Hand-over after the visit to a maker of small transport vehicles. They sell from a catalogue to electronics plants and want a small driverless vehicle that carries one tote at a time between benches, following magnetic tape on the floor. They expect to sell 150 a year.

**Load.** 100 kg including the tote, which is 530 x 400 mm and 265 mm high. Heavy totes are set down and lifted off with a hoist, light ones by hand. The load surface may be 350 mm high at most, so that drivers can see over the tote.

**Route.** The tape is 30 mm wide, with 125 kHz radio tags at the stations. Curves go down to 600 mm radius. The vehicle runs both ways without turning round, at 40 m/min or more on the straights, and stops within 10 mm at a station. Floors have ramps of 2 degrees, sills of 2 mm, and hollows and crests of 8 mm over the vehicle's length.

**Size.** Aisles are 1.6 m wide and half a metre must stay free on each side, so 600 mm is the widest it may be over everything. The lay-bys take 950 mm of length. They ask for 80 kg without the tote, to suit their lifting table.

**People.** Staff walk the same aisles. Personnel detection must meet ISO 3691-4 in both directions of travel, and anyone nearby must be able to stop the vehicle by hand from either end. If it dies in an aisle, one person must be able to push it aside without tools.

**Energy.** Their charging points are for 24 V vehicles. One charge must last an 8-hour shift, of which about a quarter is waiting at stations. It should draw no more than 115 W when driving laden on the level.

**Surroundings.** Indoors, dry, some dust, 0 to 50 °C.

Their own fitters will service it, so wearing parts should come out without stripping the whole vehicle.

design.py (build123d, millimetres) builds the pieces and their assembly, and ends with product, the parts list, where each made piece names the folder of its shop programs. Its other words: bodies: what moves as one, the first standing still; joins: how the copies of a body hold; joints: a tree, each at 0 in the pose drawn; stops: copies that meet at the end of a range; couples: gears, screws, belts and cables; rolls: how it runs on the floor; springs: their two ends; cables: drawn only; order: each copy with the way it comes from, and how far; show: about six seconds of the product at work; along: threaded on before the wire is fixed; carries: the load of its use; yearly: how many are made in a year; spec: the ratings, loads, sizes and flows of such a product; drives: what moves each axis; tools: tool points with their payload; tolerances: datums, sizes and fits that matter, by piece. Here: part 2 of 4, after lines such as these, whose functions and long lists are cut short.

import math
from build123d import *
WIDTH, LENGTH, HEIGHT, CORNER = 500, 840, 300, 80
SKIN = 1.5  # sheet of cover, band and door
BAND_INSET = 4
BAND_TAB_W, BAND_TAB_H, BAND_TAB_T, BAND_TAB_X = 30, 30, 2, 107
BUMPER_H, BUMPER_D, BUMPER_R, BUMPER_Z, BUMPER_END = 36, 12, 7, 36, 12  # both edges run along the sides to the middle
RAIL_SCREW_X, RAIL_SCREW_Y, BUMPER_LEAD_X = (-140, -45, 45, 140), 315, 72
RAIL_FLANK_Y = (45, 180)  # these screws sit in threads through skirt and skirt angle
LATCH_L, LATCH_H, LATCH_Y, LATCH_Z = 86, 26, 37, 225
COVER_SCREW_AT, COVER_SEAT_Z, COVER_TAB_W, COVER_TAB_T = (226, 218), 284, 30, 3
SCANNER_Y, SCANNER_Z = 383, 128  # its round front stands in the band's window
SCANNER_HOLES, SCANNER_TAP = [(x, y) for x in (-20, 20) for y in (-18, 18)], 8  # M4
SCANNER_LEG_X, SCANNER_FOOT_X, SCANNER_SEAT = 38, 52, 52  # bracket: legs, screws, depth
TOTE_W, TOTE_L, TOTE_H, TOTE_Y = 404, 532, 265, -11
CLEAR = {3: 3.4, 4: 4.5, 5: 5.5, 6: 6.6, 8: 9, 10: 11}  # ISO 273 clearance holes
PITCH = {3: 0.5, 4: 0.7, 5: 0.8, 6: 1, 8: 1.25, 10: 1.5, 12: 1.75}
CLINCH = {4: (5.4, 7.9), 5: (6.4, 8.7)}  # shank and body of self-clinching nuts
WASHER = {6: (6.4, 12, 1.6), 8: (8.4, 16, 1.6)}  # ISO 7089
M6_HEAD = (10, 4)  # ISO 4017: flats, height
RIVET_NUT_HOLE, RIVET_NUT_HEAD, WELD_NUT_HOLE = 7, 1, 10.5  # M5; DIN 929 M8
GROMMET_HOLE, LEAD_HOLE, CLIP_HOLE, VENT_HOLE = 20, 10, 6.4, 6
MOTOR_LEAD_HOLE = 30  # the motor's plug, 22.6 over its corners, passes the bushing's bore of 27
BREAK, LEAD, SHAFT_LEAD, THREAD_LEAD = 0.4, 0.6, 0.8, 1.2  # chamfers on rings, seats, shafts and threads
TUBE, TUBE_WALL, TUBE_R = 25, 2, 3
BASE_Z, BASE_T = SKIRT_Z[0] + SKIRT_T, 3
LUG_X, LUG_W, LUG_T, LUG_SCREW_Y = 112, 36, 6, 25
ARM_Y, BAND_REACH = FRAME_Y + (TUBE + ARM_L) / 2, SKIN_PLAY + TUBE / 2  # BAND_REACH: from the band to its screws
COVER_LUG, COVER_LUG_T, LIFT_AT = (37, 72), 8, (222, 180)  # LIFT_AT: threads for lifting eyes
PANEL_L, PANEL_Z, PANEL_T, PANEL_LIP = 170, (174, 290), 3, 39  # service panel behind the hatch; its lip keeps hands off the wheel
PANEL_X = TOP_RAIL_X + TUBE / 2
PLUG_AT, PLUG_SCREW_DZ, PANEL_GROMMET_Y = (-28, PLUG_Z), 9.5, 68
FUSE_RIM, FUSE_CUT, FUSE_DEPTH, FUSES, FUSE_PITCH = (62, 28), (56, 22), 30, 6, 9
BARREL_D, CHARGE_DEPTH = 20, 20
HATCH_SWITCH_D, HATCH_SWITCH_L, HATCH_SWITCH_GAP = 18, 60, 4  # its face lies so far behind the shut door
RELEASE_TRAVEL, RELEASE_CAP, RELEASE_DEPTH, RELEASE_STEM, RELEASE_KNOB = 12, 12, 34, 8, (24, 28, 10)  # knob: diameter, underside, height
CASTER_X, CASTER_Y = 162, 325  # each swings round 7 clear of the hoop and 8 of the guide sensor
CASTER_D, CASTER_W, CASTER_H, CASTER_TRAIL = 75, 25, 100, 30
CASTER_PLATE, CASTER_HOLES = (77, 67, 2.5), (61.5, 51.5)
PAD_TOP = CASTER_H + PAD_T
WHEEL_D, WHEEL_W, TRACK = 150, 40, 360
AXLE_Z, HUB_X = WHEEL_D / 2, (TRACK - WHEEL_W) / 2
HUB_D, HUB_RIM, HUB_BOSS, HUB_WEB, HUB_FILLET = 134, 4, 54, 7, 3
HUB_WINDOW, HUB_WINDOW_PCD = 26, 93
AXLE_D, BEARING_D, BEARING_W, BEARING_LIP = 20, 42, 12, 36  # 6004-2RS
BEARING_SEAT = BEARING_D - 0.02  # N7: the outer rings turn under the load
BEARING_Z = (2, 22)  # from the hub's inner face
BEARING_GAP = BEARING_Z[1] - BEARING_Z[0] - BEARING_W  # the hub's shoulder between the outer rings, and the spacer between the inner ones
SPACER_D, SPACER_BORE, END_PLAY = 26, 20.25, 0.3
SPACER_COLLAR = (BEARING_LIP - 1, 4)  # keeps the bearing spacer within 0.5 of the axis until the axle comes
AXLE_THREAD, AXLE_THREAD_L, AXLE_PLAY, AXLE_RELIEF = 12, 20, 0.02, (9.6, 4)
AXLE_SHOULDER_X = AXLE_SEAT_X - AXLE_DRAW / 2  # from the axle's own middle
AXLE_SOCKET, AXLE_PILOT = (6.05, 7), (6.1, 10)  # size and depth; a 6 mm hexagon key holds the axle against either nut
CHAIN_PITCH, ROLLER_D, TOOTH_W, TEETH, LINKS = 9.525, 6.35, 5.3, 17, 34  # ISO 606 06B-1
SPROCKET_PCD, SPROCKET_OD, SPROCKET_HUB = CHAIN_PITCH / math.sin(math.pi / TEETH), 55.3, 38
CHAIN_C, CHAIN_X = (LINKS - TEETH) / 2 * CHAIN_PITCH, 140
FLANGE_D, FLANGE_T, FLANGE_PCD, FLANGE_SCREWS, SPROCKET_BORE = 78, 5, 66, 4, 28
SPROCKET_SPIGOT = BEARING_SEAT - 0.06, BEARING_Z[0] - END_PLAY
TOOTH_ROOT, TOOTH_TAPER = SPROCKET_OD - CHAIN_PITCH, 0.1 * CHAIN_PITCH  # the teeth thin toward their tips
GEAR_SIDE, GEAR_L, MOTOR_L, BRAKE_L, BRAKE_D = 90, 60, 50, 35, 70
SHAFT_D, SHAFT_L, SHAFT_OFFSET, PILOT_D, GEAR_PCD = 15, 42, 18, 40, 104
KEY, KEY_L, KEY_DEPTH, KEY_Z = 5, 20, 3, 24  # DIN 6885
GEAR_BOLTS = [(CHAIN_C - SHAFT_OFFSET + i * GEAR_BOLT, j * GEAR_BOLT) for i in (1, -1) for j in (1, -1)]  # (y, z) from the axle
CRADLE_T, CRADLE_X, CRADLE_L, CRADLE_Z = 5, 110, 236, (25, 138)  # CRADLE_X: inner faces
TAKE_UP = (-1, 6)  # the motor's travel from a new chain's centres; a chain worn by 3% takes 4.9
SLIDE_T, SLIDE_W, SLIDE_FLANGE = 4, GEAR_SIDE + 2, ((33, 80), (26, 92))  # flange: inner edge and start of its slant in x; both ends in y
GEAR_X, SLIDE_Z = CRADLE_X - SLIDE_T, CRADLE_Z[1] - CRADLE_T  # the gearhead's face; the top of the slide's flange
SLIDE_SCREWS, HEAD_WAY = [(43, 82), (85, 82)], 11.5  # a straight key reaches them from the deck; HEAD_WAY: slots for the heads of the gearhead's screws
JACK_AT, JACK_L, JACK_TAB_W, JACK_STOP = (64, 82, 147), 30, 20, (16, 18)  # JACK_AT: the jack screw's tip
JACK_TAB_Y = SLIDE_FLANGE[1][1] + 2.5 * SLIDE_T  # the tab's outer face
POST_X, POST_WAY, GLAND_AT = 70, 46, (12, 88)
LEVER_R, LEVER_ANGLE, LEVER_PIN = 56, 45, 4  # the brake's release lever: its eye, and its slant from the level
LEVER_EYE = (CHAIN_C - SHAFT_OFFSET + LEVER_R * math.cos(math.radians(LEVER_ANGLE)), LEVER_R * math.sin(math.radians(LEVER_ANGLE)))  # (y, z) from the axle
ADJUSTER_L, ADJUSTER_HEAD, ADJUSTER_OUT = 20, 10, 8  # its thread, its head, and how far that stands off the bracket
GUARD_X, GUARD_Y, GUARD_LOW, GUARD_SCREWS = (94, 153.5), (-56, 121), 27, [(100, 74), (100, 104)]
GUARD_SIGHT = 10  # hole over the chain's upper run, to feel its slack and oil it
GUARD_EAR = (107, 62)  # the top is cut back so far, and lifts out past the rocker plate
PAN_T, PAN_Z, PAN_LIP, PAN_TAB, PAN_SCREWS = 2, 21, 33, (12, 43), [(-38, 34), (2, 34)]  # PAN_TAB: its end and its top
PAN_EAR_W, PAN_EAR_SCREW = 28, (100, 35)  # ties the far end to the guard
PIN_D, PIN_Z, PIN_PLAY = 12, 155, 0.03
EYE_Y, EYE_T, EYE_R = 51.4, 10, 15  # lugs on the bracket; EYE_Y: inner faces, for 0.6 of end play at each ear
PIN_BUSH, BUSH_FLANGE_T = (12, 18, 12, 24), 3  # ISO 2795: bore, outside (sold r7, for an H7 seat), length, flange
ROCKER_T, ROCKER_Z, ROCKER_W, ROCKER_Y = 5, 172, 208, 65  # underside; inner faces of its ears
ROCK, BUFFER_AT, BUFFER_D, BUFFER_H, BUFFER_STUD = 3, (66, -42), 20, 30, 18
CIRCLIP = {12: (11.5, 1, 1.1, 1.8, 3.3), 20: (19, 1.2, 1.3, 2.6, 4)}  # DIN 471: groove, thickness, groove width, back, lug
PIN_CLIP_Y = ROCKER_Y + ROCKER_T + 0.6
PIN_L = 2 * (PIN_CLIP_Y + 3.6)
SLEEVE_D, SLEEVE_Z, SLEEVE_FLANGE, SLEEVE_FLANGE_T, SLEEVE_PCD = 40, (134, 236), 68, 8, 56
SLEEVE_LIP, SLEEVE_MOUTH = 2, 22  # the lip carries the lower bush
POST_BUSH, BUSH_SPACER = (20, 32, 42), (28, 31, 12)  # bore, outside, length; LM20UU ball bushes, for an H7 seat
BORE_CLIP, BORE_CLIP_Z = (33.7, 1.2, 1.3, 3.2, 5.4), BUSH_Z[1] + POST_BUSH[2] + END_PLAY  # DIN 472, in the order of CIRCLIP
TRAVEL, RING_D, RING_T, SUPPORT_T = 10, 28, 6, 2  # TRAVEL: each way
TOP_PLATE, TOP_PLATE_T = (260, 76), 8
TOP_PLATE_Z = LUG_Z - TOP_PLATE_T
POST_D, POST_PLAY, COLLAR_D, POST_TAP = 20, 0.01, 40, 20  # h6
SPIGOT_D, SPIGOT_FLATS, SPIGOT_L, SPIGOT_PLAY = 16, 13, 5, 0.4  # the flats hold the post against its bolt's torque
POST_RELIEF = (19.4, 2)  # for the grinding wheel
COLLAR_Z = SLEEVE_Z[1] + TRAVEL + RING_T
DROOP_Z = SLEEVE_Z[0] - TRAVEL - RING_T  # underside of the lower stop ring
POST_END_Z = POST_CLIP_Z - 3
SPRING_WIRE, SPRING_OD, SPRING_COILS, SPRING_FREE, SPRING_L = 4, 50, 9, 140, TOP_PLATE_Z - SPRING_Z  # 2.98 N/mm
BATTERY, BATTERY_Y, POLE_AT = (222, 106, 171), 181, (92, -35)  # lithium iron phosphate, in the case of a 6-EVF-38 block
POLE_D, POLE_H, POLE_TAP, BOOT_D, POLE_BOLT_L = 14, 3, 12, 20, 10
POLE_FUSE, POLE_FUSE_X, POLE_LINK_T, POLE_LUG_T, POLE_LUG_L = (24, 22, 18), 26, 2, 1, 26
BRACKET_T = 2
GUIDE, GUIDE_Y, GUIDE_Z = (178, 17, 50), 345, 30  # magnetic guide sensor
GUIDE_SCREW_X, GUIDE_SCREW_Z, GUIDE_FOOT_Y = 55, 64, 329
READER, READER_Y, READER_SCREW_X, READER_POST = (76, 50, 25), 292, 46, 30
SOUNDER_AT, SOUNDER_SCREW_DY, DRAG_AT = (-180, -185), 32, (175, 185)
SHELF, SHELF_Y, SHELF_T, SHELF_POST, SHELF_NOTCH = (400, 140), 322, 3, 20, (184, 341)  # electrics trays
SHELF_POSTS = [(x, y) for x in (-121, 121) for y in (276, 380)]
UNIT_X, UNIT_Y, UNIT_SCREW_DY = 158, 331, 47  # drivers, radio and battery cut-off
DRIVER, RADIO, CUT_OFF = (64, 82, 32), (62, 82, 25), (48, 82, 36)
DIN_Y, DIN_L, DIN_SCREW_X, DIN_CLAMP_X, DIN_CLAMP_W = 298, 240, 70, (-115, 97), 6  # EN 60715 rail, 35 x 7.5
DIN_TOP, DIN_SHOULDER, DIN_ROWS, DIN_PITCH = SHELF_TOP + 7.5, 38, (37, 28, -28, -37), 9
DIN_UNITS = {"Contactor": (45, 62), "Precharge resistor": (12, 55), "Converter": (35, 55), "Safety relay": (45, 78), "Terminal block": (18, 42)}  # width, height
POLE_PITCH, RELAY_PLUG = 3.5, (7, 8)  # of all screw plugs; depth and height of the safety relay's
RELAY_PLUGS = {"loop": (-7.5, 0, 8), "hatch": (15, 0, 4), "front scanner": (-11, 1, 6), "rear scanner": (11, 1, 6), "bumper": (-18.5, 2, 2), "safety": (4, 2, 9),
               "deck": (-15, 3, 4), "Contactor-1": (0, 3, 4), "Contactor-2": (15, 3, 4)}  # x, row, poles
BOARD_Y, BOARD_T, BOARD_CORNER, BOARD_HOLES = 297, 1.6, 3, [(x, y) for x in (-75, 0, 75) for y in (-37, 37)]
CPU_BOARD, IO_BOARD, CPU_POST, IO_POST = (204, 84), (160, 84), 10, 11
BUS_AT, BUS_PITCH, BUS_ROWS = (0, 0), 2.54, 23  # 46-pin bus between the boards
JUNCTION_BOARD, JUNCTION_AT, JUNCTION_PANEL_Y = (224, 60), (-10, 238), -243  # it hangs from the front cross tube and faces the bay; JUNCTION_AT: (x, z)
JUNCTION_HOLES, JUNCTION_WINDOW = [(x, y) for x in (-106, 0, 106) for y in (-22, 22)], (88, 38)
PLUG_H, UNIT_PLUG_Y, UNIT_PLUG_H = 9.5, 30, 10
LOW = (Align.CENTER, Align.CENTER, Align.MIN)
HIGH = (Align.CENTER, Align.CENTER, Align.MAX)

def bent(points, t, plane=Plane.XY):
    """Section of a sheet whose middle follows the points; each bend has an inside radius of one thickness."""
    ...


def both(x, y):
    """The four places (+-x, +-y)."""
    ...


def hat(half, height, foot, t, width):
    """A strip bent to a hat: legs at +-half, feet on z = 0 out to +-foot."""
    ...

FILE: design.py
# ================================================================ Drive unit
def make_motor_bracket():
    t, x, (low, top) = CRADLE_T, CRADLE_X + CRADLE_T / 2, CRADLE_Z
    travel, shift = TAKE_UP[1] - TAKE_UP[0], sum(TAKE_UP) / 2
    with BuildPart() as bracket:
        extrude(bent([(-x, low), (-x, top - t / 2), (x, top - t / 2), (x, low)], t, Plane.XZ), CRADLE_L / 2, both=True)
        with BuildSketch(*[Plane((s * x, 0, AXLE_Z), (0, s, 0), (s, 0, 0)) for s in (1, -1)]):
            Circle(AXLE_D / 2)
            with Locations((CHAIN_C + shift, 0)):  # the gearhead's shaft and screws move in these slots
                SlotCenterToCenter(travel, PILOT_D)
            with Locations(*[(y + shift, z) for y, z in GEAR_BOLTS]):
                SlotCenterToCenter(travel, HEAD_WAY)
            with Locations(*[(y, z - AXLE_Z) for y, z in PAN_SCREWS]):
                Circle(4 / 2)  # M4
            with Locations((-LEVER_EYE[0], LEVER_EYE[1])):
                Circle(6 / 2)  # M6, for the adjuster of the other brake's cable
            with Locations((-81, 0)):  # air to the other motor
                RectangleRounded(44, 66, 12)
        extrude(amount=t, both=True, mode=Mode.SUBTRACT)
        with BuildSketch(*[Plane((0, 0, top), (s, 0, 0), (0, 0, 1)) for s in (1, -1)]):
            with Locations((POST_X, 0)):
                Circle(POST_WAY / 2)
            with Locations(GLAND_AT):
                Circle(MOTOR_LEAD_HOLE / 2)
            with Locations(*[(x, y + shift) for x, y in SLIDE_SCREWS]):
                SlotCenterToCenter(travel, CLEAR[8], rotation=90)
            with Locations((JACK_AT[0], SLIDE_FLANGE[1][1] + TAKE_UP[0])):  # the slide's tab rises here
                RectangleRounded(JACK_TAB_W + 4, CRADLE_L, 3, align=(Align.CENTER, Align.MIN))
            with Locations(BUFFER_AT):
                Circle(6 / 2)  # M6
            with Locations(*GUARD_SCREWS):
                Circle(4 / 2)  # M4
            with Locations((-52, 86)):
                RectangleRounded(64, 32, 10)
            with Locations((0, 20)):
                RectangleRounded(64, 28, 10)
        extrude(amount=-t, mode=Mode.SUBTRACT)
    return bracket.part


def make_motor_slide():
    """Carries a gearmotor inside the bracket's wall. Two screws clamp its flange under the top, and the jack screw in its tab tensions the chain."""
    t, ((inner, slant), (start, end)), middle = SLIDE_T, SLIDE_FLANGE, CHAIN_C - SHAFT_OFFSET
    x, y, z = CRADLE_X - t / 2, JACK_TAB_Y - t / 2, SLIDE_Z - t / 2
    with BuildPart() as slide:
        with BuildSketch(Plane((GEAR_X, middle, AXLE_Z), (0, 1, 0), (1, 0, 0))):
            RectangleRounded(SLIDE_W, SLIDE_W, 4)
            with Locations((SHAFT_OFFSET, 0)):
                Circle(PILOT_D / 2 + 0.1, mode=Mode.SUBTRACT)
            with Locations(*[(u - middle, v) for u, v in GEAR_BOLTS]):
                Circle(CLEAR[6] / 2, mode=Mode.SUBTRACT)
            with Locations((-24, 0)):
                RectangleRounded(28, 48, 8, mode=Mode.SUBTRACT)
        extrude(amount=t)
        extrude(Pos(0, start) * bent([(x, AXLE_Z + GEAR_SIDE / 2 - 2), (x, z), (slant, z)], t, Plane.XZ), end - start, dir=(0, 1, 0))
        with BuildSketch(Plane.XY.offset(SLIDE_Z - t)):
            Polygon((slant, start), (slant, end), (inner, end), (inner, start + slant - inner), align=None)
        extrude(amount=t)
        extrude(Pos(JACK_AT[0], 0) * bent([(end, z), (y, z), (y, CRADLE_Z[1] + JACK_STOP[1])], t, Plane.YZ), JACK_TAB_W / 2, both=True)
        with BuildSketch(Plane.XY.offset(SLIDE_Z)):
            with Locations(*SLIDE_SCREWS):
                Circle(WELD_NUT_HOLE / 2)
        extrude(amount=-t, mode=Mode.SUBTRACT)
        with BuildSketch(Plane.XZ.offset(-JACK_TAB_Y)):
            with Locations(JACK_AT[::2]):
                Circle(6 / 2)  # M6
        extrude(amount=t, mode=Mode.SUBTRACT)
    return slide.part


def make_jack_stop():
    with BuildPart() as stop:
        with BuildSketch() as plan:
            Rectangle(*JACK_STOP, align=(Align.CENTER, Align.MIN))
            fillet(plan.vertices().group_by(Axis.Y)[-1], 3)
        extrude(amount=CRADLE_T)
    return stop.part


def make_rocker_lug():
    rise = PIN_Z - CRADLE_Z[1]
    with BuildPart() as lug:
        with BuildSketch():
            Circle(EYE_R)
            Rectangle(2 * EYE_R, rise, align=(Align.CENTER, Align.MAX))
            with Locations((0, -rise)):
                Trapezoid(2 * (EYE_R + rise) - 4, rise - 2, 45, align=(Align.CENTER, Align.MIN))
                Rectangle(2 * (EYE_R + rise) - 12, 2 * rise + EYE_R, align=(Align.CENTER, Align.MIN), mode=Mode.INTERSECT)
        extrude(amount=EYE_T)
        Hole(PIN_BUSH[1] / 2)
    return lug.part


def make_rocker_plate():
    t, y, low = ROCKER_T, ROCKER_Y + ROCKER_T / 2, PIN_Z - 12 - ROCKER_Z
    with BuildPart() as plate:
        with BuildSketch():
            RectangleRounded(ROCKER_W, 2 * (ROCKER_Y - t - 2), 24)
        extrude(amount=t)
        extrude(bent([(-y, low), (-y, t / 2), (y, t / 2), (y, low)], t, Plane.YZ), 25, both=True)
        with GridLocations(2 * POST_X, 0, 2, 1):
            Hole(SLEEVE_D / 2 + 0.25)
            with PolarLocations(SLEEVE_PCD / 2, 4, 45):
                Hole(CLEAR[5] / 2)
        with BuildSketch(Plane.XZ):
            with Locations((0, PIN_Z - ROCKER_Z)):
                Circle(PIN_D / 2)  # H7, reamed in line after bending
        extrude(amount=2 * y, both=True, mode=Mode.SUBTRACT)
    return plate.part


def turned(points):
    """A solid of revolution about z from its half section of (radius, z)."""
    with BuildPart(mode=Mode.PRIVATE) as part:
        with BuildSketch(Plane.XZ):
            with BuildLine():
                Polyline(*points, close=True)
            make_face()
        revolve(axis=Axis.Z)
    return part.part


def make_rocker_pin():
    groove, _, wide = CIRCLIP[PIN_D][:3]
    with BuildPart() as pin:
        Cylinder((PIN_D - PIN_PLAY) / 2, PIN_L)
        chamfer(pin.edges().filter_by(GeomType.CIRCLE), SHAFT_LEAD)
        with BuildSketch(Plane.XY.offset(PIN_CLIP_Y + wide / 2), Plane.XY.offset(-PIN_CLIP_Y - wide / 2)):  # DIN 471 grooves
            Circle(PIN_D)
            Circle(groove / 2, mode=Mode.SUBTRACT)
        extrude(amount=wide / 2, both=True, mode=Mode.SUBTRACT)
    return pin.part


def make_sleeve():
    """z = 0 is the flange's seat on the rocker plate."""
    low, high = (z - ROCKER_Z - ROCKER_T for z in SLEEVE_Z)
    with BuildPart() as sleeve:
        with Locations((0, 0, low)):
            Cylinder(SLEEVE_D / 2, high - low, align=LOW)
        Cylinder(SLEEVE_FLANGE / 2, SLEEVE_FLANGE_T, align=LOW)
        Hole(SLEEVE_MOUTH / 2)
        with Locations((0, 0, low + SLEEVE_LIP)):
            Cylinder(POST_BUSH[1] / 2, high - low, align=LOW, mode=Mode.SUBTRACT)  # H7
        rims = sleeve.edges().filter_by(GeomType.CIRCLE).group_by(Axis.Z)
        chamfer(rims[0] + rims[-1], LEAD)
        with Locations((0, 0, BORE_CLIP_Z - ROCKER_Z - ROCKER_T)):
            Cylinder(BORE_CLIP[0] / 2, BORE_CLIP[2], align=LOW, mode=Mode.SUBTRACT)  # DIN 472 groove
        with PolarLocations(SLEEVE_PCD / 2, 4, 45):
            Hole(5 / 2)  # M5
    return sleeve.part


def make_guide_post():
    """z = 0 is the collar's seat under the top plate."""
    groove, _, wide = CIRCLIP[POST_D][:3]
    with BuildPart() as post:
        Cylinder((POST_D - POST_PLAY) / 2, TOP_PLATE_Z - POST_END_Z, align=HIGH)
        Cylinder(COLLAR_D / 2, TOP_PLATE_Z - COLLAR_Z, align=HIGH)
        Cylinder(SPIGOT_D / 2, SPIGOT_L, align=LOW)
        rims = post.edges().filter_by(GeomType.CIRCLE).group_by(Axis.Z)
        chamfer(rims[0] + rims[-1], SHAFT_LEAD)
        with GridLocations(0, SPIGOT_FLATS + SPIGOT_D, 1, 2):
            Box(SPIGOT_D, SPIGOT_D, SPIGOT_L, align=LOW, mode=Mode.SUBTRACT)
        with BuildSketch(Plane.XY.offset(COLLAR_Z - TOP_PLATE_Z)):
            Circle(POST_D)
            Circle(POST_RELIEF[0] / 2, mode=Mode.SUBTRACT)
        extrude(amount=-POST_RELIEF[1], mode=Mode.SUBTRACT)
        with BuildSketch(Plane.XY.offset(DROOP_Z - SUPPORT_T - TOP_PLATE_Z)):  # DIN 471 groove
            Circle(POST_D)
            Circle(groove / 2, mode=Mode.SUBTRACT)
        extrude(amount=-wide, mode=Mode.SUBTRACT)
        with Locations((0, 0, SPIGOT_L)):
            Hole(10 / 2, POST_TAP)  # M10
            Hole((10 - PITCH[10]) / 2, POST_TAP + 5)
    return post.part


def make_top_plate():
    with BuildPart() as plate:
        with BuildSketch():
            RectangleRounded(*TOP_PLATE, 8)
            RectangleRounded(70, 36, 12, mode=Mode.SUBTRACT)
        extrude(amount=TOP_PLATE_T)
        with BuildSketch():
            with GridLocations(2 * POST_X, 0, 2, 1):
                Circle((SPIGOT_D + SPIGOT_PLAY) / 2)
            Rectangle(TOP_PLATE[0], SPIGOT_FLATS + SPIGOT_PLAY, mode=Mode.INTERSECT)
        extrude(amount=TOP_PLATE_T, mode=Mode.SUBTRACT)
        with GridLocations(2 * LUG_X, 2 * LUG_SCREW_Y, 2, 2):
            Hole(8 / 2)  # M8
    return plate.part


def make_ring(bore, outside, length, lead=0.0):
    with BuildPart() as ring_:
        Cylinder(outside / 2, length, align=LOW)
        Hole(bore / 2)
        if lead:
            chamfer(ring_.edges().filter_by(GeomType.CIRCLE), lead)
    return ring_.part


def make_spring():
    return make_ring(SPRING_OD - 2 * SPRING_WIRE, SPRING_OD, SPRING_L)


def make_stop_ring():
    return make_ring(POST_D - 1, RING_D, RING_T)  # it grips the post


def make_bump_ring():
    return make_ring(POST_D - 1, COLLAR_D, RING_T)


def make_bush_spacer():
    return make_ring(*BUSH_SPACER)


def make_axle_tube():
    return make_ring(AXLE_D + 1, AXLE_D + 5, 2 * CRADLE_X)


def make_wheel_spacer():
    return make_ring(SPACER_BORE, SPACER_D, HUB_X + BEARING_Z[0] - CRADLE_X - CRADLE_T, BREAK)


def make_bearing_spacer():
    blank = make_ring(SPACER_BORE, SPACER_D, BEARING_GAP, BREAK)
    with BuildPart() as spacer:
        add(blank)
        with BuildSketch(Plane.XY.offset(BEARING_GAP / 2)):
            Circle(SPACER_COLLAR[0] / 2)
            Circle(SPACER_BORE / 2, mode=Mode.SUBTRACT)
        extrude(amount=SPACER_COLLAR[1] / 2, both=True)
    return spacer.part


def make_axle():
    with BuildPart() as axle:
        Cylinder((AXLE_D - AXLE_PLAY) / 2, 2 * AXLE_SHOULDER_X)  # g6 under the inner rings
        chamfer(axle.edges().filter_by(GeomType.CIRCLE), SHAFT_LEAD)
        Cylinder(AXLE_THREAD / 2, 2 * (AXLE_SHOULDER_X + AXLE_THREAD_L))  # M12
        ends = axle.edges().filter_by(GeomType.CIRCLE).group_by(Axis.Z)
        chamfer(ends[0] + ends[-1], THREAD_LEAD)
        with BuildSketch(Plane.XY.offset(AXLE_SHOULDER_X), Plane.XY.offset(-AXLE_SHOULDER_X - AXLE_RELIEF[1])):  # thread reliefs
            Circle(AXLE_THREAD / 2 + 1)
            Circle(AXLE_RELIEF[0] / 2, mode=Mode.SUBTRACT)
        extrude(amount=AXLE_RELIEF[1], mode=Mode.SUBTRACT)
        tips = [Plane((0, 0, s * (AXLE_SHOULDER_X + AXLE_THREAD_L)), (1, 0, 0), (0, 0, s)) for s in (1, -1)]
        with Locations(*tips):
            Hole(AXLE_PILOT[0] / 2, AXLE_PILOT[1])
        with BuildSketch(*tips):
            RegularPolygon(AXLE_SOCKET[0] / 2, 6, major_radius=False)
        extrude(amount=-AXLE_SOCKET[1], mode=Mode.SUBTRACT)
    return axle.part


def make_wheel_hub():
    """z = 0 is the inner face."""
    with BuildPart() as hub:
        Cylinder(HUB_D / 2, WHEEL_W, align=LOW)
        with BuildSketch(Plane.XY.offset(HUB_WEB)):
            Circle(HUB_D / 2 - HUB_RIM)
            Circle(HUB_BOSS / 2, mode=Mode.SUBTRACT)
        extrude(amount=WHEEL_W, mode=Mode.SUBTRACT)
        fillet(hub.edges().filter_by_position(Axis.Z, HUB_WEB - 0.1, HUB_WEB + 0.1).filter_by(GeomType.CIRCLE), HUB_FILLET)
        Cylinder(BEARING_SEAT / 2, BEARING_Z[0] + BEARING_W, align=LOW, mode=Mode.SUBTRACT)  # a bearing goes in from each side, up to the shoulder
        with Locations((0, 0, BEARING_Z[1])):
            Cylinder(BEARING_SEAT / 2, WHEEL_W, align=LOW, mode=Mode.SUBTRACT)
        Hole(BEARING_LIP / 2)
        rims = hub.edges().filter_by(GeomType.CIRCLE).group_by(Axis.Z)
        chamfer([rims[k].sort_by(SortBy.RADIUS)[0] for k in (0, -1)], LEAD)
        with PolarLocations(FLANGE_PCD / 2, FLANGE_SCREWS):
            Hole(5 / 2)  # M5
        with PolarLocations(HUB_WINDOW_PCD / 2, 4, 45):
            Hole(HUB_WINDOW / 2)
    return hub.part


def make_tyre():
    r = WHEEL_D / 2
    with BuildPart() as tyre:
        with BuildSketch(Plane.XZ) as section:
            with BuildLine():  # crowned
                Polyline((r - 1, 0), (HUB_D / 2, 0), (HUB_D / 2, WHEEL_W), (r - 1, WHEEL_W))
                ThreePointArc((r - 1, WHEEL_W), (r, WHEEL_W / 2), (r - 1, 0))
            make_face()
            fillet(section.vertices().group_by(Axis.X)[-1], 3)
        revolve(axis=Axis.Z)
    return tyre.part


def tooth_gap():
    """The ISO 606 gap on +x: the roller's seat, the flanks' centre and their radius."""
    seat, flank, half = 0.505 * ROLLER_D, 0.12 * ROLLER_D * (TEETH + 2), math.radians(70 - 45 / TEETH)
    way = Vector(-math.cos(half), math.sin(half))
    return seat, Vector(SPROCKET_PCD / 2, 0) + way * seat, Vector(SPROCKET_PCD / 2, 0) + way * (seat + flank), flank


def toothed_disc():
    """The teeth of both sprockets, centred on z = 0."""
    seat, end, centre, flank = tooth_gap()
    mid, tip = (centre + (end - centre).rotate(Axis.Z, a) for a in (10, 20))
    flip = lambda p: Vector(p.X, -p.Y)
    root, side = TOOTH_ROOT / 2, TOOTH_TAPER
    disc = turned([(0, -TOOTH_W / 2), (root, -TOOTH_W / 2), (SPROCKET_OD / 2, side - TOOTH_W / 2), (SPROCKET_OD / 2, TOOTH_W / 2 - side), (root, TOOTH_W / 2), (0, TOOTH_W / 2)])
    with BuildSketch(mode=Mode.PRIVATE) as gap:
        with BuildLine():
            ThreePointArc(end, (SPROCKET_PCD / 2 - seat, 0), flip(end))
            ThreePointArc(flip(end), flip(mid), flip(tip))
            Line(flip(tip), tip)
            ThreePointArc(tip, mid, end)
        make_face()
    with BuildPart(mode=Mode.PRIVATE) as teeth:
        add(disc)
        with BuildSketch():
            with PolarLocations(0, TEETH):
                add(gap.sketch)
        extrude(amount=TOOTH_W, both=True, mode=Mode.SUBTRACT)
    return teeth.part


def make_wheel_sprocket():
    """z = 0 is the hub's inner face; the spigot centres it and shields the inner bearing."""
    teeth, z = toothed_disc(), CHAIN_X - HUB_X
    with BuildPart() as sprocket:
        with Locations((0, 0, z)):
            add(teeth)
        Cylinder(SPROCKET_HUB / 2, -z, align=HIGH)
        Cylinder(FLANGE_D / 2, FLANGE_T, align=HIGH)
        Cylinder(SPROCKET_SPIGOT[0] / 2, SPROCKET_SPIGOT[1], align=LOW)
        chamfer(sprocket.edges().group_by(Axis.Z)[-1], BREAK)
        Hole(SPROCKET_BORE / 2)
        Cylinder(BEARING_LIP / 2, BEARING_Z[0], align=LOW, mode=Mode.SUBTRACT)  # clears the inner ring
        with BuildSketch():
            with PolarLocations(FLANGE_PCD / 2, FLANGE_SCREWS):
                Circle(CLEAR[5] / 2)
        extrude(amount=-FLANGE_T, mode=Mode.SUBTRACT)
    return sprocket.part


def make_motor_sprocket():
    teeth = toothed_disc()
    with BuildPart() as sprocket:
        add(teeth)
        with Locations((0, 0, TOOTH_W / 2)):
            Cylinder(SPROCKET_HUB / 2, 25, align=HIGH)
        Hole(SHAFT_D / 2)
        Box(SHAFT_D / 2 + 2.3, KEY, 60, align=(Align.MIN, Align.CENTER, Align.CENTER), mode=Mode.SUBTRACT)
        with Locations(Location((0, 0, -12), (0, 90, 0))):
            Cylinder(5 / 2, SPROCKET_HUB, align=LOW, mode=Mode.SUBTRACT)  # M5, on the key
    return sprocket.part


def make_chain():
    """Round the wheel's sprocket at the origin and the motor's at x = CHAIN_C."""
    r, run, pins = SPROCKET_PCD / 2, CHAIN_C / CHAIN_PITCH, []
    for k in range(LINKS // 2):
        pins.append(Vector(k * CHAIN_PITCH, r) if k <= run else Vector(CHAIN_C, 0) + Vector(0, r).rotate(Axis.Z, -(k - run) * 360 / TEETH))
    pins += [Vector(CHAIN_C, 0) - p for p in pins]
    links = [Location((p + q) / 2, (0, 0, math.degrees(math.atan2(q.Y - p.Y, q.X - p.X)))) for p, q in zip(pins, pins[1:] + pins[:1])]
    with BuildPart() as chain:
        for places, z in ((links[::2], 3.55), (links[1::2], 4.95)):
            with BuildSketch(Plane.XY.offset(z), Plane.XY.offset(-z)):
                with Locations(*places):
                    SlotCenterToCenter(CHAIN_PITCH, 8.2)
            extrude(amount=0.6, both=True)
        with Locations(*pins):
            Cylinder(ROLLER_D / 2 - 0.05, 9)
    return chain.part


def make_gearhead():
    """z = 0 is the mounting face; the shaft lies off the middle."""
    with BuildPart() as case:
        with BuildSketch():
            with Locations((-SHAFT_OFFSET, 0)):
                RectangleRounded(GEAR_SIDE, GEAR_SIDE, 8)
        extrude(amount=-GEAR_L)
        Cylinder(PILOT_D / 2, 3, align=LOW)
        with Locations((0, 0, 3)):
            Hole(SHAFT_D / 2 + 0.05, 33)
        with Locations(*[(y - CHAIN_C, z) for y, z in GEAR_BOLTS]):
            Hole(6 / 2, 14)  # M6
    return case.part


def make_motor():
    with BuildPart() as motor:
        with BuildSketch(Plane((-SHAFT_OFFSET, 0, -GEAR_L))):
            RectangleRounded(GEAR_SIDE, GEAR_SIDE, 8)
        extrude(amount=-10)
        with BuildSketch(Plane((-SHAFT_OFFSET, 0, -GEAR_L))):
            RectangleRounded(GEAR_SIDE, GEAR_SIDE, 12)
            with PolarLocations(GEAR_SIDE / 2, 4):  # cooling ribs
                with GridLocations(0, 10, 1, 3):
                    Rectangle(6, 5, mode=Mode.SUBTRACT)
        extrude(amount=-MOTOR_L)
        with Locations(Location((GLAND_AT[1] - CHAIN_C, GEAR_SIDE / 2 - 6, GLAND_AT[0] - GEAR_X), (-90, 0, 0))):
            Cylinder(7.5, 14, align=LOW)  # cable outlet
    return motor.part

def make_brake():
    with BuildPart() as brake:
        with Locations((-SHAFT_OFFSET, 0, -GEAR_L - MOTOR_L)):
            Cylinder(BRAKE_D / 2, BRAKE_L, align=HIGH)
        fillet(brake.edges().group_by(Axis.Z)[0], 4)
        with Locations(Pos(-SHAFT_OFFSET, 0, -GEAR_L - MOTOR_L - BRAKE_L / 2) * Rot(0, 0, LEVER_ANGLE)):  # seats of the lever's pins
            with GridLocations(0, BRAKE_D, 1, 2):
                Cylinder(LEVER_PIN / 2 + 0.05, 13, rotation=(90, 0, 0), mode=Mode.SUBTRACT)
    return brake.part


def make_brake_lever():
    """The hand release: a yoke that turns about y, and lifts the armature when its eye is drawn toward -z."""
    inner, t = BRAKE_D / 2 + 3, 3
    with BuildPart() as lever:
        with BuildSketch():
            Circle(inner + t)
            Circle(inner, mode=Mode.SUBTRACT)
            with Locations((-LEVER_PIN, 0)):
                Rectangle(BRAKE_D, 2 * BRAKE_D, align=(Align.MIN, Align.CENTER), mode=Mode.INTERSECT)
        extrude(amount=LEVER_PIN, both=True)
        with BuildSketch():
            with Locations((LEVER_R, 0)):
                Circle(5)
                Rectangle(LEVER_R - inner - 1, 10, align=(Align.MAX, Align.CENTER))
                Circle(1.25, mode=Mode.SUBTRACT)
        extrude(amount=t / 2, both=True)
        with GridLocations(0, BRAKE_D - 2, 1, 2):
            Cylinder(LEVER_PIN / 2, 10, rotation=(90, 0, 0))
    return lever.part


def make_cable_adjuster():
    """Stop of a release cable's sheath; z = 0 is the underside of its head."""
    with BuildPart() as adjuster:
        with BuildSketch():
            RegularPolygon(8 / 2, 6, major_radius=False)
        extrude(amount=ADJUSTER_HEAD)
        Cylinder(6 / 2, ADJUSTER_L, align=HIGH)  # M6
        with Locations((0, 0, ADJUSTER_HEAD)):
            CounterBoreHole(1.25, 2.6, 7)
    return adjuster.part


def make_gearmotor_shaft():
    with BuildPart() as shaft:
        with Locations((0, 0, SHAFT_L)):
            Cylinder(SHAFT_D / 2, SHAFT_L + 29.9, align=HIGH)
        chamfer(shaft.edges().group_by(Axis.Z)[-1], 0.8)
        with BuildSketch(Plane((SHAFT_D / 2, 0, KEY_Z), (0, 0, 1), (1, 0, 0))):
            SlotOverall(KEY_L, KEY - 0.02)  # P9
        extrude(amount=-KEY_DEPTH, mode=Mode.SUBTRACT)
    return shaft.part


def make_key():
    with BuildPart() as key:
        with BuildSketch():
            SlotOverall(KEY_L, KEY)
        extrude(amount=KEY)
    return key.part


def make_chain_guard():
    t, (inner, outer), (start, end), top = SKIN, GUARD_X, GUARD_Y, CRADLE_Z[1] + SKIN / 2
    x, wall, clear = outer - t / 2, CRADLE_X + CRADLE_T + 3, FLANGE_D / 2 + 4
    with BuildPart() as guard:
        extrude(Pos(0, start + 3 * t) * bent([(inner, top), (x, top), (x, GUARD_LOW)], t, Plane.XZ), end - start - 6 * t, dir=(0, 1, 0))
        for y, s in ((start + t / 2, 1), (end - t / 2, -1)):
            extrude(Pos(0, 0, GUARD_LOW) * bent([(x, y + s * 20), (x, y), (wall, y)], t), top - GUARD_LOW - 6, dir=(0, 0, 1))
        with BuildSketch(Plane.YZ):  # passes the wheel sprocket's flange
            with Locations((0, AXLE_Z + clear)):
                RectangleRounded(2 * clear, CRADLE_L, 30, align=(Align.CENTER, Align.MAX))
            with Locations(PAN_EAR_SCREW):
                Circle(CLEAR[5] / 2)  # M4, with room for the folds' scatter
        extrude(amount=WIDTH, mode=Mode.SUBTRACT)
        with BuildSketch():
            with Locations(GUARD_EAR):
                RectangleRounded(CRADLE_L, CRADLE_L, 5, align=(Align.MAX, Align.MAX))
        extrude(amount=2 * top, mode=Mode.SUBTRACT)
        with Locations(*GUARD_SCREWS):
            Hole(CLEAR[4] / 2, 2 * top)
        with Locations((CHAIN_X, CHAIN_C / 2)):
            Hole(GUARD_SIGHT / 2, 2 * top)
    return guard.part


def make_chain_pan():
    """Shuts the guard from below."""
    t, (start, end), z = PAN_T, (GUARD_Y[0] + 5, GUARD_Y[1] - 5), PAN_Z + PAN_T / 2
    tab, lip = CRADLE_X - t / 2, GUARD_X[1] - SKIN - t / 2
    with BuildPart() as pan:
        extrude(Pos(0, start) * bent([(CRADLE_X + t, z), (lip, z), (lip, PAN_TAB[1])], t, Plane.XZ), end - start, dir=(0, 1, 0))
        extrude(Pos(0, start) * bent([(tab, PAN_TAB[1]), (tab, z), (CRADLE_X + 10, z)], t, Plane.XZ), PAN_TAB[0] - start, dir=(0, 1, 0))
        with Locations((lip, end - PAN_EAR_W, PAN_LIP)):  # the lip passes under the wheel sprocket's screws
            Box(2 * t, CRADLE_L, PAN_LIP, align=(Align.CENTER, Align.MAX, Align.MIN), mode=Mode.SUBTRACT)
        with BuildSketch(Plane.YZ):
            with Locations(*PAN_SCREWS):
                Circle(CLEAR[4] / 2)
        extrude(amount=CRADLE_X, mode=Mode.SUBTRACT)
        with BuildSketch(Plane.YZ):
            with Locations(PAN_EAR_SCREW):
                Circle(CLINCH[4][0] / 2)
        extrude(amount=WIDTH, mode=Mode.SUBTRACT)
    return pan.part


def make_buffer():
    with BuildPart() as buffer:
        Cylinder(BUFFER_D / 2, BUFFER_H, align=LOW)
        Cylinder(6 / 2, BUFFER_STUD, align=HIGH)  # M6
    return buffer.part


# ================================================================ Casters
def make_caster_plate():
    length, width, t = CASTER_PLATE
    with BuildPart() as plate:
        Box(length, width, t, align=HIGH)
        fillet(plate.edges().filter_by(Axis.Z), 6)
        with GridLocations(*CASTER_HOLES, 2, 2):
            Hole(8.2 / 2)
        with Locations((0, 0, -t)):
            Cone(23, 18, 4, align=HIGH)  # upper ball race
            Cylinder(5, 11.8, align=HIGH)  # king pin
        with Locations((0, 0, -14.2)):
            Cone(4.8, 7.4, 2.4, align=HIGH)
    return plate.part


def make_caster_fork():
    top, axle = -11.5, CASTER_D / 2 - CASTER_H
    with BuildPart() as fork:
        with BuildSketch(Plane.YZ):
            with Locations((0, top - CASTER_H)):
                RectangleRounded(37, 2 * CASTER_H, 6.25)
                RectangleRounded(32, 2 * CASTER_H - 5, 3.75, mode=Mode.SUBTRACT)
        extrude(amount=CASTER_D, both=True)
        with BuildSketch(Plane.XZ):
            Polygon((25, top), (-25, top), (-25, top - 9), (-CASTER_TRAIL - 10, axle + 2), (-CASTER_TRAIL + 8, axle - 6), (25, top - 9), align=None)
            with Locations((-CASTER_TRAIL, axle)):
                Circle(10.4)
        extrude(amount=CASTER_D, both=True, mode=Mode.INTERSECT)
        with Locations((0, 0, top)):
            Cone(25, 23, 4.9, align=LOW)  # lower ball race
            Cylinder(5.1, 20, mode=Mode.SUBTRACT)
        with BuildSketch(*[Plane((-CASTER_TRAIL, s * 18.5, axle), (1, 0, 0), (0, s, 0)) for s in (1, -1)]):
            RegularPolygon(6.5, 6, major_radius=False)
        extrude(amount=5.2)
        with Locations((-CASTER_TRAIL, 0, axle)):
            Cylinder(4, 40, rotation=(90, 0, 0))
    return fork.part


def make_caster_wheel():
    with BuildPart() as wheel:
        Cylinder(CASTER_D / 2, CASTER_W)
        fillet(wheel.edges().filter_by(GeomType.CIRCLE), 4)
        with Locations((0, 0, CASTER_W / 2), (0, 0, -CASTER_W / 2)):
            Cylinder(25, 15, mode=Mode.SUBTRACT)
        Cylinder(9, 31.6)
        Hole(4.1)
    return wheel.part


# ================================================================ Sensors and electrics
def make_guide_bracket():
    t, y, z = BRACKET_T, GUIDE_Y - BRACKET_T / 2, CASTER_H - BRACKET_T / 2
    with BuildPart() as bracket:
        extrude(bent([(GUIDE_FOOT_Y - 10, z), (y, z), (y, GUIDE_SCREW_Z - 14)], t, Plane.YZ), GUIDE_SCREW_X + 15, both=True)
        with Locations((GUIDE_SCREW_X, GUIDE_FOOT_Y), (-GUIDE_SCREW_X, GUIDE_FOOT_Y)):
            Hole(CLEAR[4] / 2, 2 * z)
        with BuildSketch(Plane.XZ.offset(-y)):  # slots set the height over the tape
            with Locations((GUIDE_SCREW_X, GUIDE_SCREW_Z), (-GUIDE_SCREW_X, GUIDE_SCREW_Z)):
                SlotCenterToCenter(10, CLEAR[4], rotation=90)
        extrude(amount=t, both=True, mode=Mode.SUBTRACT)
    return bracket.part


def make_guide_sensor():
    with BuildPart() as sensor:
        Box(*GUIDE, align=(Align.CENTER, Align.MIN, Align.MIN))
        fillet(sensor.edges().filter_by(Axis.Y), 2)
        with BuildSketch(Plane.XZ):
            with Locations((GUIDE_SCREW_X, GUIDE_SCREW_Z - GUIDE_Z), (-GUIDE_SCREW_X, GUIDE_SCREW_Z - GUIDE_Z)):
                Circle(4 / 2)  # M4
        extrude(amount=-10, mode=Mode.SUBTRACT)
    return sensor.part


def make_scanner_bracket():
    height = SCANNER_Z - PAD_TOP
    blank = hat(SCANNER_LEG_X, height, SCANNER_FOOT_X + 7, BRACKET_T, SCANNER_SEAT)
    with BuildPart() as bracket:
        add(blank)
        with GridLocations(2 * SCANNER_FOOT_X, 0, 2, 1):
            Hole(CLEAR[4] / 2)
        with Locations(*SCANNER_HOLES):
            Hole(CLEAR[4] / 2, 2 * height)
    return bracket.part


def make_tray():
    """Spreads the drivers' heat in the front bay and carries the controller in the rear one."""
    with BuildPart() as tray:
        with BuildSketch():
            with Locations((0, SHELF_Y)):
                RectangleRounded(*SHELF, 12)
            with Locations((0, SHELF_NOTCH[1])):
                RectangleRounded(SHELF_NOTCH[0], SHELF[1], 8, align=(Align.CENTER, Align.MIN), mode=Mode.SUBTRACT)
        extrude(amount=SHELF_T)
        with Locations(*SHELF_POSTS):
            Hole(CLEAR[4] / 2)
        with Locations(*[(x, UNIT_Y + y) for x, y in both(UNIT_X, UNIT_SCREW_DY)], (DIN_SCREW_X, DIN_Y), (-DIN_SCREW_X, DIN_Y)):
            Hole(CLINCH[4][0] / 2)
        with Locations(*[(x, BOARD_Y + y) for x, y in BOARD_HOLES]):
            Hole(4.2 / 2)  # clinch standoffs
    return tray.part


def make_board(size, holes=BOARD_HOLES):
    with BuildPart() as board:
        with BuildSketch():
            RectangleRounded(*size, BOARD_CORNER)
        extrude(amount=BOARD_T)
        with Locations(*holes):
            Hole(3.2 / 2)
    return board.part


def make_processor_board():
    return make_board(CPU_BOARD)


def make_interface_board():
    return make_board(IO_BOARD)


def make_junction_board():
    return make_board(JUNCTION_BOARD, JUNCTION_HOLES)


def make_bus_socket():
    with BuildPart() as socket:
        Box(BUS_ROWS * BUS_PITCH + 0.5, 2 * BUS_PITCH, 8.3, align=LOW)
        with Locations((0, 0, 1.5)):
            with GridLocations(BUS_PITCH, BUS_PITCH, BUS_ROWS, 2):
                Box(1, 1, 8, align=LOW, mode=Mode.SUBTRACT)
    return socket.part


def flanged_unit(size, plugs):
    """A bought box on a flange with two screw holes, and pluggable terminals on top."""
    with BuildPart() as unit:
        with BuildSketch():
            RectangleRounded(size[0], 2 * UNIT_SCREW_DY + 12, 3)
        extrude(amount=2)
        Box(*size, align=LOW)
        with GridLocations(0, 2 * UNIT_SCREW_DY, 1, 2):
            Hole(CLEAR[4] / 2)
        with Locations(*[(0, y, size[2]) for y in plugs]):
            Box(40, 12, UNIT_PLUG_H, align=LOW)
    return unit.part


def make_motor_driver():
    return flanged_unit(DRIVER, (-UNIT_PLUG_Y, 0, UNIT_PLUG_Y))


def make_radio():
    return flanged_unit(RADIO, (-UNIT_PLUG_Y, UNIT_PLUG_Y))


def make_cut_off():
    return flanged_unit(CUT_OFF, (-UNIT_PLUG_Y, UNIT_PLUG_Y))


def make_din_rail():
    with BuildPart() as rail:
        with BuildSketch(Plane.YZ):
            Polygon((0, 0), (13.5, 0), (13.5, 6.5), (17.5, 6.5), (17.5, 7.5), (12.5, 7.5), (12.5, 1), (0, 1), align=None)
            mirror(about=Plane.YZ)
        extrude(amount=DIN_L / 2, both=True)
        with GridLocations(2 * DIN_SCREW_X, 0, 2, 1):
            Hole(CLEAR[4] / 2)
    return rail.part


def rail_housing(name):
    """A modular housing that clips on the rail; z = 0 is the rail's face."""
    width, height = DIN_UNITS[name]
    with BuildPart(mode=Mode.PRIVATE) as housing:
        with BuildSketch(Plane.YZ):
            Polygon((0, 0), (17.55, 0), (17.55, -1.05), (17, -1.05), (18.5, -4), (42, -4), (42, DIN_SHOULDER), (22.5, DIN_SHOULDER), (22.5, height), (0, height), align=None)
            mirror(about=Plane.YZ)
        extrude(amount=width / 2, both=True)
    return housing.part


def make_rail_unit(name):
    housing = rail_housing(name)
    with BuildPart() as unit:
        add(housing)
        with Locations(*[(0, y, DIN_SHOULDER) for y in DIN_ROWS]):
            with GridLocations(DIN_PITCH, 0, int(DIN_UNITS[name][0] // DIN_PITCH), 1):
                Cylinder(2.5, 2, mode=Mode.SUBTRACT)  # terminals, one to a wire
    return unit.part


def make_safety_relay():
    """With a coded screw plug for each cable."""
    housing, (depth, height) = rail_housing("Safety relay"), RELAY_PLUG
    with BuildPart() as relay:
        add(housing)
        for x, row, poles in RELAY_PLUGS.values():
            with Locations((x, DIN_ROWS[row], DIN_SHOULDER)):
                Box(poles * POLE_PITCH + 0.5, depth, height, align=LOW)
            with Locations((x, DIN_ROWS[row], DIN_SHOULDER + height)):
                with GridLocations(POLE_PITCH, 0, poles, 1):
                    Box(2.4, 2.8, 2, mode=Mode.SUBTRACT)
    return relay.part


def make_rail_clamp():
    """Keeps the units from creeping along the rail."""
    with BuildPart() as clamp:
        with BuildSketch(Plane.YZ):
            Polygon((0, 0), (17.55, 0), (17.55, -1.05), (17, -1.05), (18.5, -4), (23, -4), (23, 14), (12, 28), (0, 28), align=None)
            mirror(about=Plane.YZ)
        extrude(amount=DIN_CLAMP_W / 2, both=True)
    return clamp.part


def make_tag_reader():
    with BuildPart() as reader:
        Box(*READER, align=HIGH)
        fillet(reader.edges().filter_by(Axis.Z), 5)
        with BuildSketch():
            SlotCenterToCenter(2 * READER_SCREW_X, 16)
        extrude(amount=-3)
        with GridLocations(2 * READER_SCREW_X, 0, 2, 1):
            Hole(CLEAR[4] / 2)
    return reader.part


def make_sounder():
    with BuildPart() as sounder:
        Cylinder(24, 28, align=LOW)
        with BuildSketch():
            SlotCenterToCenter(2 * SOUNDER_SCREW_DY, 14, rotation=90)
        extrude(amount=2)
        Cylinder(10, 3, align=LOW, mode=Mode.SUBTRACT)
        with GridLocations(0, 2 * SOUNDER_SCREW_DY, 1, 2):
            Hole(CLEAR[3] / 2)
    return sounder.part


def make_drag_strap():
    with BuildPart() as strap:
        extrude(bent([(-10, -1), (14, -1), (34, 1 - BASE_Z), (60, 1 - BASE_Z)], 2, Plane.YZ), 10, both=True)
        Hole(CLEAR[5] / 2)
    return strap.part


def make_battery():
    length, width, height = BATTERY
    with BuildPart() as battery:
        Box(length - 3, width - 3, height - 20, align=LOW)
        with Locations((0, 0, height)):
            Box(length, width, 20, align=HIGH)
        Box(length, width, 12, align=LOW)
        with Locations(*[(s * POLE_AT[0], POLE_AT[1], height + POLE_H) for s in (1, -1)]):  # plus lies at +x
            Cylinder(POLE_D / 2, POLE_H, align=HIGH)
            Hole(6 / 2, POLE_TAP)  # M6
    return battery.part


def make_pole_fuse():
    """An insulated fuse on a link that bolts to the plus pole; its lead leaves on top."""
    with BuildPart() as fuse:
        with BuildSketch():
            with Locations((-POLE_FUSE_X / 2, 0)):
                SlotCenterToCenter(POLE_FUSE_X, POLE_D + 2)
        extrude(amount=POLE_LINK_T)
        with BuildSketch():
            with Locations((-POLE_FUSE_X, 0)):
                RectangleRounded(*POLE_FUSE[:2], 3)
        extrude(amount=POLE_FUSE[2])
        Hole(WASHER[6][0] / 2)
    return fuse.part


def make_pole_lug():
    """Ring terminal of the minus pole; its lead leaves toward -x."""
    with BuildPart() as lug:
        with BuildSketch():
            Circle(6)
            Rectangle(POLE_LUG_L / 2 + 1, 4.8, align=(Align.MAX, Align.CENTER))
        extrude(amount=POLE_LUG_T)
        with BuildSketch(Plane.YZ.offset(-POLE_LUG_L)):
            with Locations((0, 3)):
                Circle(3.35)
        extrude(amount=POLE_LUG_L / 2)
        Hole(WASHER[6][0] / 2)
    return lug.part


def make_hexagon_bolt(length):
    flats, head = M6_HEAD
    with BuildPart() as bolt:
        with BuildSketch():
            RegularPolygon(flats / 2, 6, major_radius=False)
        extrude(amount=head)
        Cylinder(6 / 2, length, align=HIGH)
        chamfer(bolt.edges().group_by(Axis.Z)[0], 0.6)
    return bolt.part


def make_pole_boot():
    flats, head = M6_HEAD
    with BuildPart() as boot:
        Cylinder(BOOT_D / 2, head + 3, align=LOW)
        fillet(boot.edges().group_by(Axis.Z)[-1], 4)
        with BuildSketch():
            RegularPolygon(flats / 2 - 0.4, 6, major_radius=False)  # it grips the bolt's head
        extrude(amount=head, mode=Mode.SUBTRACT)
    return boot.part


def make_battery_plug():
    """Both halves of a two-pole 50 A plug, mated."""
    with BuildPart() as plug:
        with Locations((-22, 0, 0)):
            Box(48, 36, 16, align=(Align.MIN, Align.CENTER, Align.MIN))
            Box(81, 33, 14.5, align=(Align.MIN, Align.CENTER, Align.MIN))
        with GridLocations(0, 2 * PLUG_SCREW_DZ, 1, 2):
            Hole(CLEAR[3] / 2)
    return plug.part


def make_panel_unit(cap, depth, socket=0.0):
    """An M20 x 1 barrel with a collar on the panel's face at z = 0."""
    with BuildPart() as unit:
        Cylinder(12, 3, align=LOW)
        Cylinder(BARREL_D / 2, cap, align=LOW)
        Cylinder(BARREL_D / 2, 12, align=HIGH)
        Cylinder(8, depth, align=HIGH)
        if socket:
            with Locations((-4, 0, cap), (4, 0, cap)):  # the live contacts lie deep in the insulator
                Hole(1.5, socket)
            with Locations((0, BARREL_D / 2, cap)):  # key
                Cylinder(1.5, socket, align=HIGH, mode=Mode.SUBTRACT)
    return unit.part


def make_release_body():
    barrel = make_panel_unit(RELEASE_CAP, RELEASE_DEPTH)
    with BuildPart() as body:
        add(barrel)
        with Locations((0, 0, RELEASE_CAP)):
            Hole(RELEASE_STEM / 2 + 0.05, RELEASE_DEPTH)
    return body.part


def make_release_knob():
    d, underside, height = RELEASE_KNOB
    with BuildPart() as knob:
        with Locations((0, 0, underside)):
            Cylinder(d / 2, height, align=LOW)
        fillet(knob.edges().filter_by(GeomType.CIRCLE), 3)
        with Locations((0, 0, underside)):
            Cylinder(RELEASE_STEM / 2, underside + RELEASE_DEPTH - RELEASE_CAP - 2, align=HIGH)
    return knob.part


def make_hatch_switch():
    """z = 0 is its sensing face."""
    with BuildPart() as switch:
        Cylinder(HATCH_SWITCH_D / 2, HATCH_SWITCH_L, align=HIGH)
        chamfer(switch.edges().filter_by(GeomType.CIRCLE), SHAFT_LEAD)
    return switch.part


def make_fuse_block():
    """Six blade fuses in a frame that snaps into the panel; z = 0 is the panel's face."""
    length, width = FUSE_CUT
    with BuildPart() as block:
        with BuildSketch():
            RectangleRounded(*FUSE_RIM, 2)
        extrude(amount=3)
        Box(length - 0.3, width - 0.3, FUSE_DEPTH, align=HIGH)
        with GridLocations(FUSE_PITCH, 0, FUSES, 1):
            Box(5, 19, 10, align=LOW)
        with BuildSketch(Plane.XZ):  # snap wedges
            Polygon((length / 2 - 0.2, -PANEL_T), (length / 2 - 0.2, -14), (length / 2 + 0.5, -PANEL_T - 1), (length / 2 + 0.5, -PANEL_T), align=None)
            mirror(about=Plane.YZ)
        extrude(amount=5, both=True)
    return block.part


def split_stem():
    """Snaps into a tube's wall, whose face is z = 0."""
    r, t = CLIP_HOLE / 2 - 0.1, TUBE_WALL
    blank = turned([(0, 0), (r, 0), (r, t + 0.1), (r + 0.6, t + 0.1), (r - 0.8, t + 5), (0, t + 5)])
    with BuildPart(mode=Mode.PRIVATE) as stem:
        add(blank)
        Box(3.4, 2 * CLIP_HOLE, t + 5, align=LOW, mode=Mode.SUBTRACT)
    return stem.part


def make_harness_plug(width, length, height):
    """Both halves of a keyed plug, mated along y; the one at +y pulls off."""
    stem = split_stem()
    with BuildPart() as plug:
        with Locations((0, -length / 2, 0)):
            Box(width, 0.65 * length, height, align=(Align.CENTER, Align.MIN, Align.MAX))
        with Locations((0, 0, -height / 2)):
            Box(width - 3, length, height - 3)
        fillet(plug.edges().filter_by(Axis.Y), 2)
        add(stem)
    return plug.part


def make_cable_clip():
    """The cables go in through the gate below."""
    stem = split_stem()
    with BuildPart() as clip:
        add(stem)
        with BuildSketch(Plane.XZ):
            with Locations((0, -9)):
                RectangleRounded(34, 18, 2)
                RectangleRounded(31, 15, 3, mode=Mode.SUBTRACT)
            with Locations((0, -18)):
                Rectangle(0.8, 6, mode=Mode.SUBTRACT)
        extrude(amount=5, both=True)
    return clip.part


def make_grommet(t, hole=GROMMET_HOLE):
    """Split snap bushing; z = 0 is the sheet's upper face."""
    r = hole / 2 - 0.1
    blank = turned([(r - 1.4, 2), (r + 2, 2), (r + 2, 0), (r, 0), (r, -t - 0.1), (r + 0.6, -t - 0.1), (r - 0.4, -t - 4), (r - 1.4, -t - 4)])
    with BuildPart() as bushing:
        add(blank)
        Box(hole, 4, 30, align=(Align.MIN, Align.CENTER, Align.CENTER), mode=Mode.SUBTRACT)
    return bushing.part


def make_lead_sleeve(hole, length):
    """Guards a bumper's lead through skirt and rail, or through the hoop."""
    r, bore = hole / 2 + 0.3, hole / 2 - 2.5
    return turned([(bore, -2), (r + 2, -2), (r + 2, 0), (r, 0), (r, length - 1), (r - 1, length), (bore, length)])


# ================================================================ Standard parts
def make_screw(head, d, length):
    """A "cap" (ISO 4762), "button" (ISO 7380), "sunk" (ISO 10642) or "set" (ISO 4026) screw."""
    key = {"cap": {3: 2.5, 5: 4, 6: 5, 8: 6, 10: 8}, "set": {5: 2.5}}.get(head, {3: 2, 4: 2.5, 5: 3})[d]
    wide = {"cap": {3: 5.5, 5: 8.5, 6: 10, 8: 13, 10: 16}.get(d), "button": 1.9 * d, "sunk": 2.24 * d, "set": d}[head]
    top = {"cap": d, "button": 0.55 * d}.get(head, 0)
    rim = {"cap": [(d / 2, 0), (wide / 2, 0), (wide / 2, 0.9 * d), (wide / 2 - 0.1 * d, top)],
           "button": [(d / 2, 0), (wide / 2, 0), (wide / 2, 0.08 * d), (0.43 * wide, 0.26 * d), (0.22 * wide, top)],
           "sunk": [(d / 2, -0.62 * d), (wide / 2, 0)], "set": [(d / 2, 0)]}[head]
    blank = turned([(0, -length), (0.4 * d, -length), (d / 2, 0.1 * d - length), *rim, (0, top)])
    with BuildPart() as screw:
        add(blank)
        with BuildSketch(Plane.XY.offset(top)):
            RegularPolygon(key / 2, 6, major_radius=False)
        extrude(amount=-0.45 * d, mode=Mode.SUBTRACT)
    return screw.part


def make_nut(d, flats, height, collar=0.0):
    with BuildPart() as nut:
        with BuildSketch():
            RegularPolygon(flats / 2, 6, major_radius=False)
        extrude(amount=height)
        if collar:
            Cylinder(0.46 * flats, collar, align=LOW)
        Hole(d / 2)
    return nut.part


def make_weld_nut():
    """DIN 929 M8; its collar centres it in the sheet."""
    blank = make_nut(8, 14, 6.5)
    with BuildPart() as nut:
        add(blank)
        Cylinder(WELD_NUT_HOLE / 2 - 0.1, 0.9, align=HIGH)
        Hole(8 / 2)
    return nut.part


def flanged_hexagon(flats, height, flange, edge):
    with BuildPart(mode=Mode.PRIVATE) as head:
        with BuildSketch():
            RegularPolygon(flats / 2, 6, major_radius=False)
        extrude(amount=height)
        Cylinder(flange / 2, edge, align=LOW)
        with Locations((0, 0, edge)):
            Cone(flange / 2, flats / 2, 0.22 * (flange - flats), align=LOW)
    return head.part


def make_axle_nut():
    head = flanged_hexagon(18, 12, 26, 1.8)
    with BuildPart() as nut:
        add(head)
        Cylinder(8.3, 16, align=LOW)  # nylon insert
        Hole(AXLE_THREAD / 2)
    return nut.part


def make_post_bolt():
    head = flanged_hexagon(15, 9.2, 22.3, 1.5)
    with BuildPart() as bolt:
        add(head)
        Cylinder(10 / 2, 20, align=HIGH)
        chamfer(bolt.edges().group_by(Axis.Z)[0], 1)
    return bolt.part


def make_clinch_nut(d):
    shank, body = CLINCH[d]
    return turned([(d / 2, -0.9), (shank / 2, -0.9), (shank / 2, 0), (body / 2, 0), (body / 2, 2), (d / 2, 2)])


def make_rivet_nut():
    # Its neck is straight here, and folded behind the wall once set
    body, length, neck = RIVET_NUT_HOLE - 0.1, 12, 5.6
    with BuildPart() as nut:
        Cylinder(10 / 2, RIVET_NUT_HEAD, align=LOW)
        Cylinder(body / 2, length, align=HIGH)
        chamfer(nut.faces().sort_by(Axis.Z)[0].edges(), 0.4)
        with Locations((0, 0, -length / 2 - 0.3)):
            with PolarLocations(body / 2, 24):  # straight knurl
                Box(0.3, 0.06 * body, length - 0.6, mode=Mode.SUBTRACT)
        Hole(5 / 2)
        with Locations((0, 0, -6.5)):  # the neck that folds
            Cylinder(neck / 2, length, align=LOW, mode=Mode.SUBTRACT)
    return nut.part


def make_weld_stud():
    return turned([(0, 0), (2.75, 0), (2.75, 1), (2, 1), (2, 10), (0, 10)])


def make_standoff(d, flats, length, stud, depth):
    with BuildPart() as post:
        with BuildSketch():
            RegularPolygon(flats / 2, 6, major_radius=False)
        extrude(amount=length)
        Cylinder(d / 2, stud, align=HIGH)
        with Locations((0, 0, length)):
            Hole(d / 2, depth)
    return post.part


def make_bush(bore, outside, length, flange):
    t = BUSH_FLANGE_T
    return turned([(bore / 2 + 0.4, t), (flange / 2, t), (flange / 2, 0), (outside / 2, 0), (outside / 2, t - length + 0.5), (outside / 2 - 0.5, t - length),
                   (bore / 2 + 0.4, t - length), (bore / 2, t - length + 0.4), (bore / 2, t - 0.4)])


def make_ball_bush():
    bore, outside, length = POST_BUSH
    with BuildPart() as bush:
        Cylinder(outside / 2, length, align=LOW)
        chamfer(bush.edges().filter_by(GeomType.CIRCLE), LEAD)
        with BuildSketch(Plane.XY.offset(5.75), Plane.XY.offset(length - 7.35)):  # grooves for retaining rings
            Circle(outside)
            Circle(30.5 / 2, mode=Mode.SUBTRACT)
        extrude(amount=1.6, mode=Mode.SUBTRACT)
        with Locations((0, 0, 0), (0, 0, length)):  # the end seals, which wipe the post, lie a little inside
            Cylinder(13.6, 2, mode=Mode.SUBTRACT)
        Hole(bore / 2 + 0.02)
    return bush.part


def make_bore_circlip():
    groove, t, _, back, lug = BORE_CLIP
    with BuildPart() as clip:
        with BuildSketch():
            Circle(groove)
            with Locations((0, -0.2 * back)):
                Circle(groove / 2 - 0.8 * back, mode=Mode.SUBTRACT)
            with Locations((0, -groove / 2)):
                Rectangle(3 * lug, 2 * lug)
            Circle(groove / 2, mode=Mode.INTERSECT)
            Rectangle(1.2 * lug, groove, align=(Align.CENTER, Align.MAX), mode=Mode.SUBTRACT)
        extrude(amount=t)
    return clip.part


def make_circlip(d):
    groove, t, _, back, lug = CIRCLIP[d]
    with BuildPart() as clip:
        with BuildSketch():
            with Locations((0, 0.2 * back)):
                Circle(groove / 2 + 0.8 * back)
            Rectangle(3 * lug, groove / 2 + lug - 0.5, align=(Align.CENTER, Align.MAX))
            Circle(groove / 2, mode=Mode.SUBTRACT)
            Rectangle(0.9 * lug, d, align=(Align.CENTER, Align.MAX), mode=Mode.SUBTRACT)
        extrude(amount=t)
    return clip.part


# ================================================================ Places
DOWN = Rot(180, 0, 0)
OUT_X, OUT_Y, IN_Y = Location(Plane.YZ), Rot(-90, 0, 0), Rot(90, 0, 0)  # a piece's z along +x, +y, -y
REAR, FRONT = Location(), Rot(0, 0, 180)
ENDS = [REAR, FRONT]  # also the left (+x) and the right side of the drive unit
SIDES = (1, -1)
AXLE = [e * Pos(0, 0, AXLE_Z) * OUT_X for e in ENDS]
WHEELS = [a * Pos(0, 0, HUB_X) * Rot(0, 0, 90) for a in AXLE]
MOTORS = [a * Pos(CHAIN_C, 0, GEAR_X) for a in AXLE]
SHAFTS = [m * Rot(0, 0, 90 - 180 / TEETH) for m in MOTORS]
LEVERS = [m * Pos(-SHAFT_OFFSET, 0, -GEAR_L - MOTOR_L - BRAKE_L / 2) * Rot(0, 0, LEVER_ANGLE) for m in MOTORS]
ADJUSTERS = [a * Pos(*LEVER_EYE, -CRADLE_X - CRADLE_T) * DOWN for a in AXLE]  # on the wall that each lever faces
SLIDE_CLAMPS = [e * Pos(x, y) for e in ENDS for x, y in SLIDE_SCREWS]
JACKS = [e * Pos(*JACK_AT) * OUT_Y for e in ENDS]
POSTS = [Pos(s * POST_X, 0) for s in SIDES]
CASTER_AT = both(CASTER_X, CASTER_Y)
CASTER_BOLTS = [(x + i, y + j) for x, y in CASTER_AT for i, j in both(CASTER_HOLES[0] / 2, CASTER_HOLES[1] / 2)]
DOOR = Pos(WIDTH / 2 - SKIN, 0) * OUT_X
LATCH = DOOR * Pos(LATCH_Y, LATCH_Z)
PANEL = Pos(PANEL_X, 0) * OUT_X
TOTE = Pos(0, TOTE_Y, HEIGHT)
END_TABS = [e * Pos(s * BAND_TAB_X, LENGTH / 2 - BAND_INSET - SKIN, PAD_TOP) * Rot(0, 0, 90) for e in ENDS for s in SIDES]
SIDE_TABS = [e * Pos(0, ARM_Y, PAD_TOP + TUBE + RIVET_NUT_HEAD) * turn * Pos(WIDTH / 2 - BAND_INSET - SKIN, 0) for e in ENDS for turn in ENDS]
COVER_SEATS = [e * Pos(0, s * COVER_SCREW_AT[1], COVER_SEAT_Z) for e in ENDS for s in SIDES]
LUG_FLIPS = [Pos(0, 0, -COVER_LUG_T), DOWN]  # one piece serves both hands
RAIL_SIDES = [e * Pos(0, RAIL_SCREW_Y, BUMPER_Z) * turn * OUT_X * Pos(0, 0, WIDTH / 2) for e in ENDS for turn in ENDS]
RAIL_FLANKS = [e * Pos(0, y, BUMPER_Z) * turn * OUT_X * Pos(0, 0, WIDTH / 2) for e in ENDS for turn in ENDS for y in RAIL_FLANK_Y]
RAIL_FRONTS = [e * Pos(x, LENGTH / 2, BUMPER_Z) * OUT_Y for e in ENDS for x in RAIL_SCREW_X]
